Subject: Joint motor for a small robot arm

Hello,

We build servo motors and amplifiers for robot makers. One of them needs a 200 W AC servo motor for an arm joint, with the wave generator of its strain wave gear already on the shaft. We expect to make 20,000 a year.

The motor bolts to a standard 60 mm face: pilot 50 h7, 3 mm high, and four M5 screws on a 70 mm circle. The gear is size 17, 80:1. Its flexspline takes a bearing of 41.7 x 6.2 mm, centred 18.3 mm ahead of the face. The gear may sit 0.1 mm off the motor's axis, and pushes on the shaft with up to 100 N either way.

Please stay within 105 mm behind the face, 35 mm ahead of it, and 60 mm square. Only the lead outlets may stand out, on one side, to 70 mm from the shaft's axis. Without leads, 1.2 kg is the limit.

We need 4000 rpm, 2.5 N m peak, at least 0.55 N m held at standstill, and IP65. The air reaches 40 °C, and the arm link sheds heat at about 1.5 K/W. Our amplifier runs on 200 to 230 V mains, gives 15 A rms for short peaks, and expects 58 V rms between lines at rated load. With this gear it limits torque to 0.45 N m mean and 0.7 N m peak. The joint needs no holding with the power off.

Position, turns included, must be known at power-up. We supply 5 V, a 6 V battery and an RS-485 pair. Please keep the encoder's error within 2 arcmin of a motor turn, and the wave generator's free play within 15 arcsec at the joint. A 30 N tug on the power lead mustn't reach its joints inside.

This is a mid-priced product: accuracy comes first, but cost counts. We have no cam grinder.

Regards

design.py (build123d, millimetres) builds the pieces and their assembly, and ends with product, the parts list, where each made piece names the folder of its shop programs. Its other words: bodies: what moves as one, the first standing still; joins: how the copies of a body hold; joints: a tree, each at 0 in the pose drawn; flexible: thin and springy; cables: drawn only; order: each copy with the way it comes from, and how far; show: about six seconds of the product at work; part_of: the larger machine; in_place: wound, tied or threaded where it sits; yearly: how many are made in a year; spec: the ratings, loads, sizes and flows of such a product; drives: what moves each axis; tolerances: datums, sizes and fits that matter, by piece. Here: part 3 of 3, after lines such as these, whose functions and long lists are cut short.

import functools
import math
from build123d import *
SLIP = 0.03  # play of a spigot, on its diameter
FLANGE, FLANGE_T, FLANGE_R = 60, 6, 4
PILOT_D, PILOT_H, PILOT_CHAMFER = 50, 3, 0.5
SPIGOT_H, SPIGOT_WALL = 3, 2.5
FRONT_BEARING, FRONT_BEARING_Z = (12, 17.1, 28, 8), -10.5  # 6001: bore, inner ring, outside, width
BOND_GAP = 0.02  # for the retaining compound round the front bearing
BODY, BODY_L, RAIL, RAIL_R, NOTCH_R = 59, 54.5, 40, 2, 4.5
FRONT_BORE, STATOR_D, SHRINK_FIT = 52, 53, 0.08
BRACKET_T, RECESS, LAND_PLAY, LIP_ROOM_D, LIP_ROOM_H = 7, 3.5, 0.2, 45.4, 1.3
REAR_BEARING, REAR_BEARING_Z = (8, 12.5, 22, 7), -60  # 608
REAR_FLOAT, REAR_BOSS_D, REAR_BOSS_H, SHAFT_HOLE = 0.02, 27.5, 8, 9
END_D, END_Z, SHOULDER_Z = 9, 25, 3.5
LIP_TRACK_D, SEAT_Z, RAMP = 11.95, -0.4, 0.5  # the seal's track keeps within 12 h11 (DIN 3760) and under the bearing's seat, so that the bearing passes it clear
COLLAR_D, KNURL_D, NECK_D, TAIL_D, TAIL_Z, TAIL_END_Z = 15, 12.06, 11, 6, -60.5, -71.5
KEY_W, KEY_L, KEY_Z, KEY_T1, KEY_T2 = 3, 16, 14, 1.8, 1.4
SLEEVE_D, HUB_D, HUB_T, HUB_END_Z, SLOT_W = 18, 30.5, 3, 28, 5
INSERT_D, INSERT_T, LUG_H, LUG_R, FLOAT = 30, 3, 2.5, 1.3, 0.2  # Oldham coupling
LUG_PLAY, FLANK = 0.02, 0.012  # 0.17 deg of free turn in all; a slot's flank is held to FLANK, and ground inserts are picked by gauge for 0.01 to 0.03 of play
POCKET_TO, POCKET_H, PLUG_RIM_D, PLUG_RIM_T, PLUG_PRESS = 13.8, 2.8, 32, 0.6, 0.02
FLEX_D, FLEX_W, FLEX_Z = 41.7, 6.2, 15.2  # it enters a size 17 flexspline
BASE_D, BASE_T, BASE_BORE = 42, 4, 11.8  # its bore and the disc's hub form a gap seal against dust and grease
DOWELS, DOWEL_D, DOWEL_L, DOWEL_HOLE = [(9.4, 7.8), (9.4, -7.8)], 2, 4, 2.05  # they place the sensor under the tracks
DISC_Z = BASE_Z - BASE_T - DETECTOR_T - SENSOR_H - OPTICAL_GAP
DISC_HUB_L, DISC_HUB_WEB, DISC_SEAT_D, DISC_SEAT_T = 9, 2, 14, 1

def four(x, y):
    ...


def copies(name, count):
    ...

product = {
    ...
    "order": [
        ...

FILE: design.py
        {"put": ["Encoder outlet tag-1", "Power outlet tag-1", "Plug tag-1", *copies("Lead label", 2)], "in_place": "wound"},  # folded round the wire and stuck to themselves
    ],
    "tolerances": {
        "Front flange": {"datums": [[0, PILOT_D / 2 + 2, 0], [PILOT_D / 2, 0, PILOT_H / 2]],
                         "features": [{"at": [PILOT_D / 2, 0, PILOT_H / 2], "size": "h7"}, {"at": [(FRONT_BEARING[2] + BOND_GAP) / 2, 0, FRONT_BEARING_Z + 2], "size": "JS6", "position": 0.025},
                                      {"at": [(FRONT_BORE - SLIP) / 2, 0, -FLANGE_T - SPIGOT_H / 2], "size": "js7", "position": 0.025}]},
        "Body": {"datums": [[0, BODY / 2 - 1, -BODY_L], [STATOR_D / 2, 0, -BODY_L / 2]],
                 "features": [{"at": [STATOR_D / 2, 0, -BODY_L / 2], "size": "JS7"}, {"at": [FRONT_BORE / 2, 0, -SPIGOT_H], "size": "JS7", "position": 0.02}, {"at": [0, BODY / 2 - 1, 0], "place": 0.03}]},

        "Rear bracket": {"datums": [[0, FLANGE / 2 - 2, 0], [(STATOR_D - SLIP) / 2, 0, SPIGOT_H / 2]],
                         "features": [{"at": [(STATOR_D - SLIP) / 2, 0, SPIGOT_H / 2], "size": "js7"}, {"at": [(REAR_BEARING[2] + REAR_FLOAT) / 2, 0, 2], "size": [-0.013, 0], "position": 0.025},  # G6
                                      {"at": [BASE_D / 2, 0, RECESS - BRACKET_T - 1], "size": "JS7", "position": 0.04}, {"at": [0, BASE_D / 4, RECESS - BRACKET_T], "place": 0.03}]},
        "Shaft": {"features": [{"at": [0, END_D / 2, KEY_Z], "size": "h6"}, {"at": [LIP_TRACK_D / 2, 0, SHOULDER_Z - 2], "size": "h8", "ra": 0.4},
                               {"at": [FRONT_BEARING[0] / 2, 0, FRONT_BEARING_Z + 4], "size": [0, 0.008]},  # light interference under both bearings
                               {"at": [REAR_BEARING[0] / 2, 0, REAR_BEARING_Z + 2], "size": [0, 0.006]}, {"at": [TAIL_D / 2, 0, TAIL_END_Z + 2], "size": "h6", "position": 0.01},
                               *[{"at": [END_D / 2 - KEY_T1 / 2, side * KEY_W / 2, KEY_Z], "place": 0.014} for side in (-1, 1)]]},
        "Drive hub": {"datums": [[0, END_D / 2 + 2, SHOULDER_Z - HUB_END_Z], [0, (END_D + 0.01) / 2, -HUB_END_Z / 2]],
                      "features": [{"at": [0, (END_D + 0.01) / 2, -HUB_END_Z / 2], "size": [-0.01, 0.005]},  # H7
                                   *[{"at": [END_D / 2 + KEY_T2 / 2, side * KEY_W / 2, -HUB_END_Z / 2], "place": 0.014} for side in (-1, 1)],
                                   *[{"at": [end * (HUB_D / 2 - 2), side * SLOT_W / 2, -HUB_T / 2], "place": FLANK} for end, side in four(1, 1)]]},
        "Oldham insert": {"features": [*[{"at": [x, y, INSERT_T + LUG_H / 2], "place": FLANK / 2} for x, y in four(INSERT_D / 2 - 2.5, (SLOT_W - LUG_PLAY) / 2)],
                                       *[{"at": [x, y, -LUG_H / 2], "place": FLANK / 2} for x, y in four((SLOT_W - LUG_PLAY) / 2, POCKET_TO - 3)]]},
        "Oval plug": {"features": [{"at": [x, y, FLEX_W - 1], "place": FLANK} for x, y in four(SLOT_W / 2, POCKET_TO - 3)]},
        "Encoder base": {"datums": [[-BASE_D / 4, 0, 0], [(BASE_D - SLIP) / 2, 0, -BASE_T / 2]],
                         "features": [{"at": [(BASE_D - SLIP) / 2, 0, -BASE_T / 2], "size": "js7"}, {"at": [-BASE_D / 4, 0, -BASE_T], "place": 0.03},
                                      *[{"at": [x + DOWEL_D / 2, y, -BASE_T / 2], "size": [-0.012, 0], "position": 0.03} for x, y in DOWELS]]},
        "Disc hub": {"datums": [[0, TAIL_D / 2 - 0.5, TAIL_END_Z - DISC_Z], [(TAIL_D + 0.01) / 2, 0, 2]],
                     "features": [{"at": [(TAIL_D + 0.01) / 2, 0, 2], "size": [-0.01, 0.002]}, {"at": [DISC_SEAT_D / 2 - 0.5, 0, 0], "place": 0.02}]},  # H7
    },
    "show": [{"move": {"shaft": 90}, "seconds": 1}, {"move": {"shaft": -180}, "seconds": 1.2}, {"move": {"shaft": 900}, "seconds": 2.6, "steady": True}, {"move": {"shaft": 720}, "seconds": 1.2}],
    # The volts are the nameplate's: three-phase, rms between lines at rated speed and load. They are not the amplifier's DC link.
    "spec": {"grams": 1080, "watts": 200, "volts": 58, "ip": 65, "rpm": 4000, "mates": [["Front flange-1", "PCD 70"]], "loads": [{"joint": "shaft", "newton_metres": 2.5}]},  # 1.0 kg for the motor, and an estimated 80 g for the wave generator
}
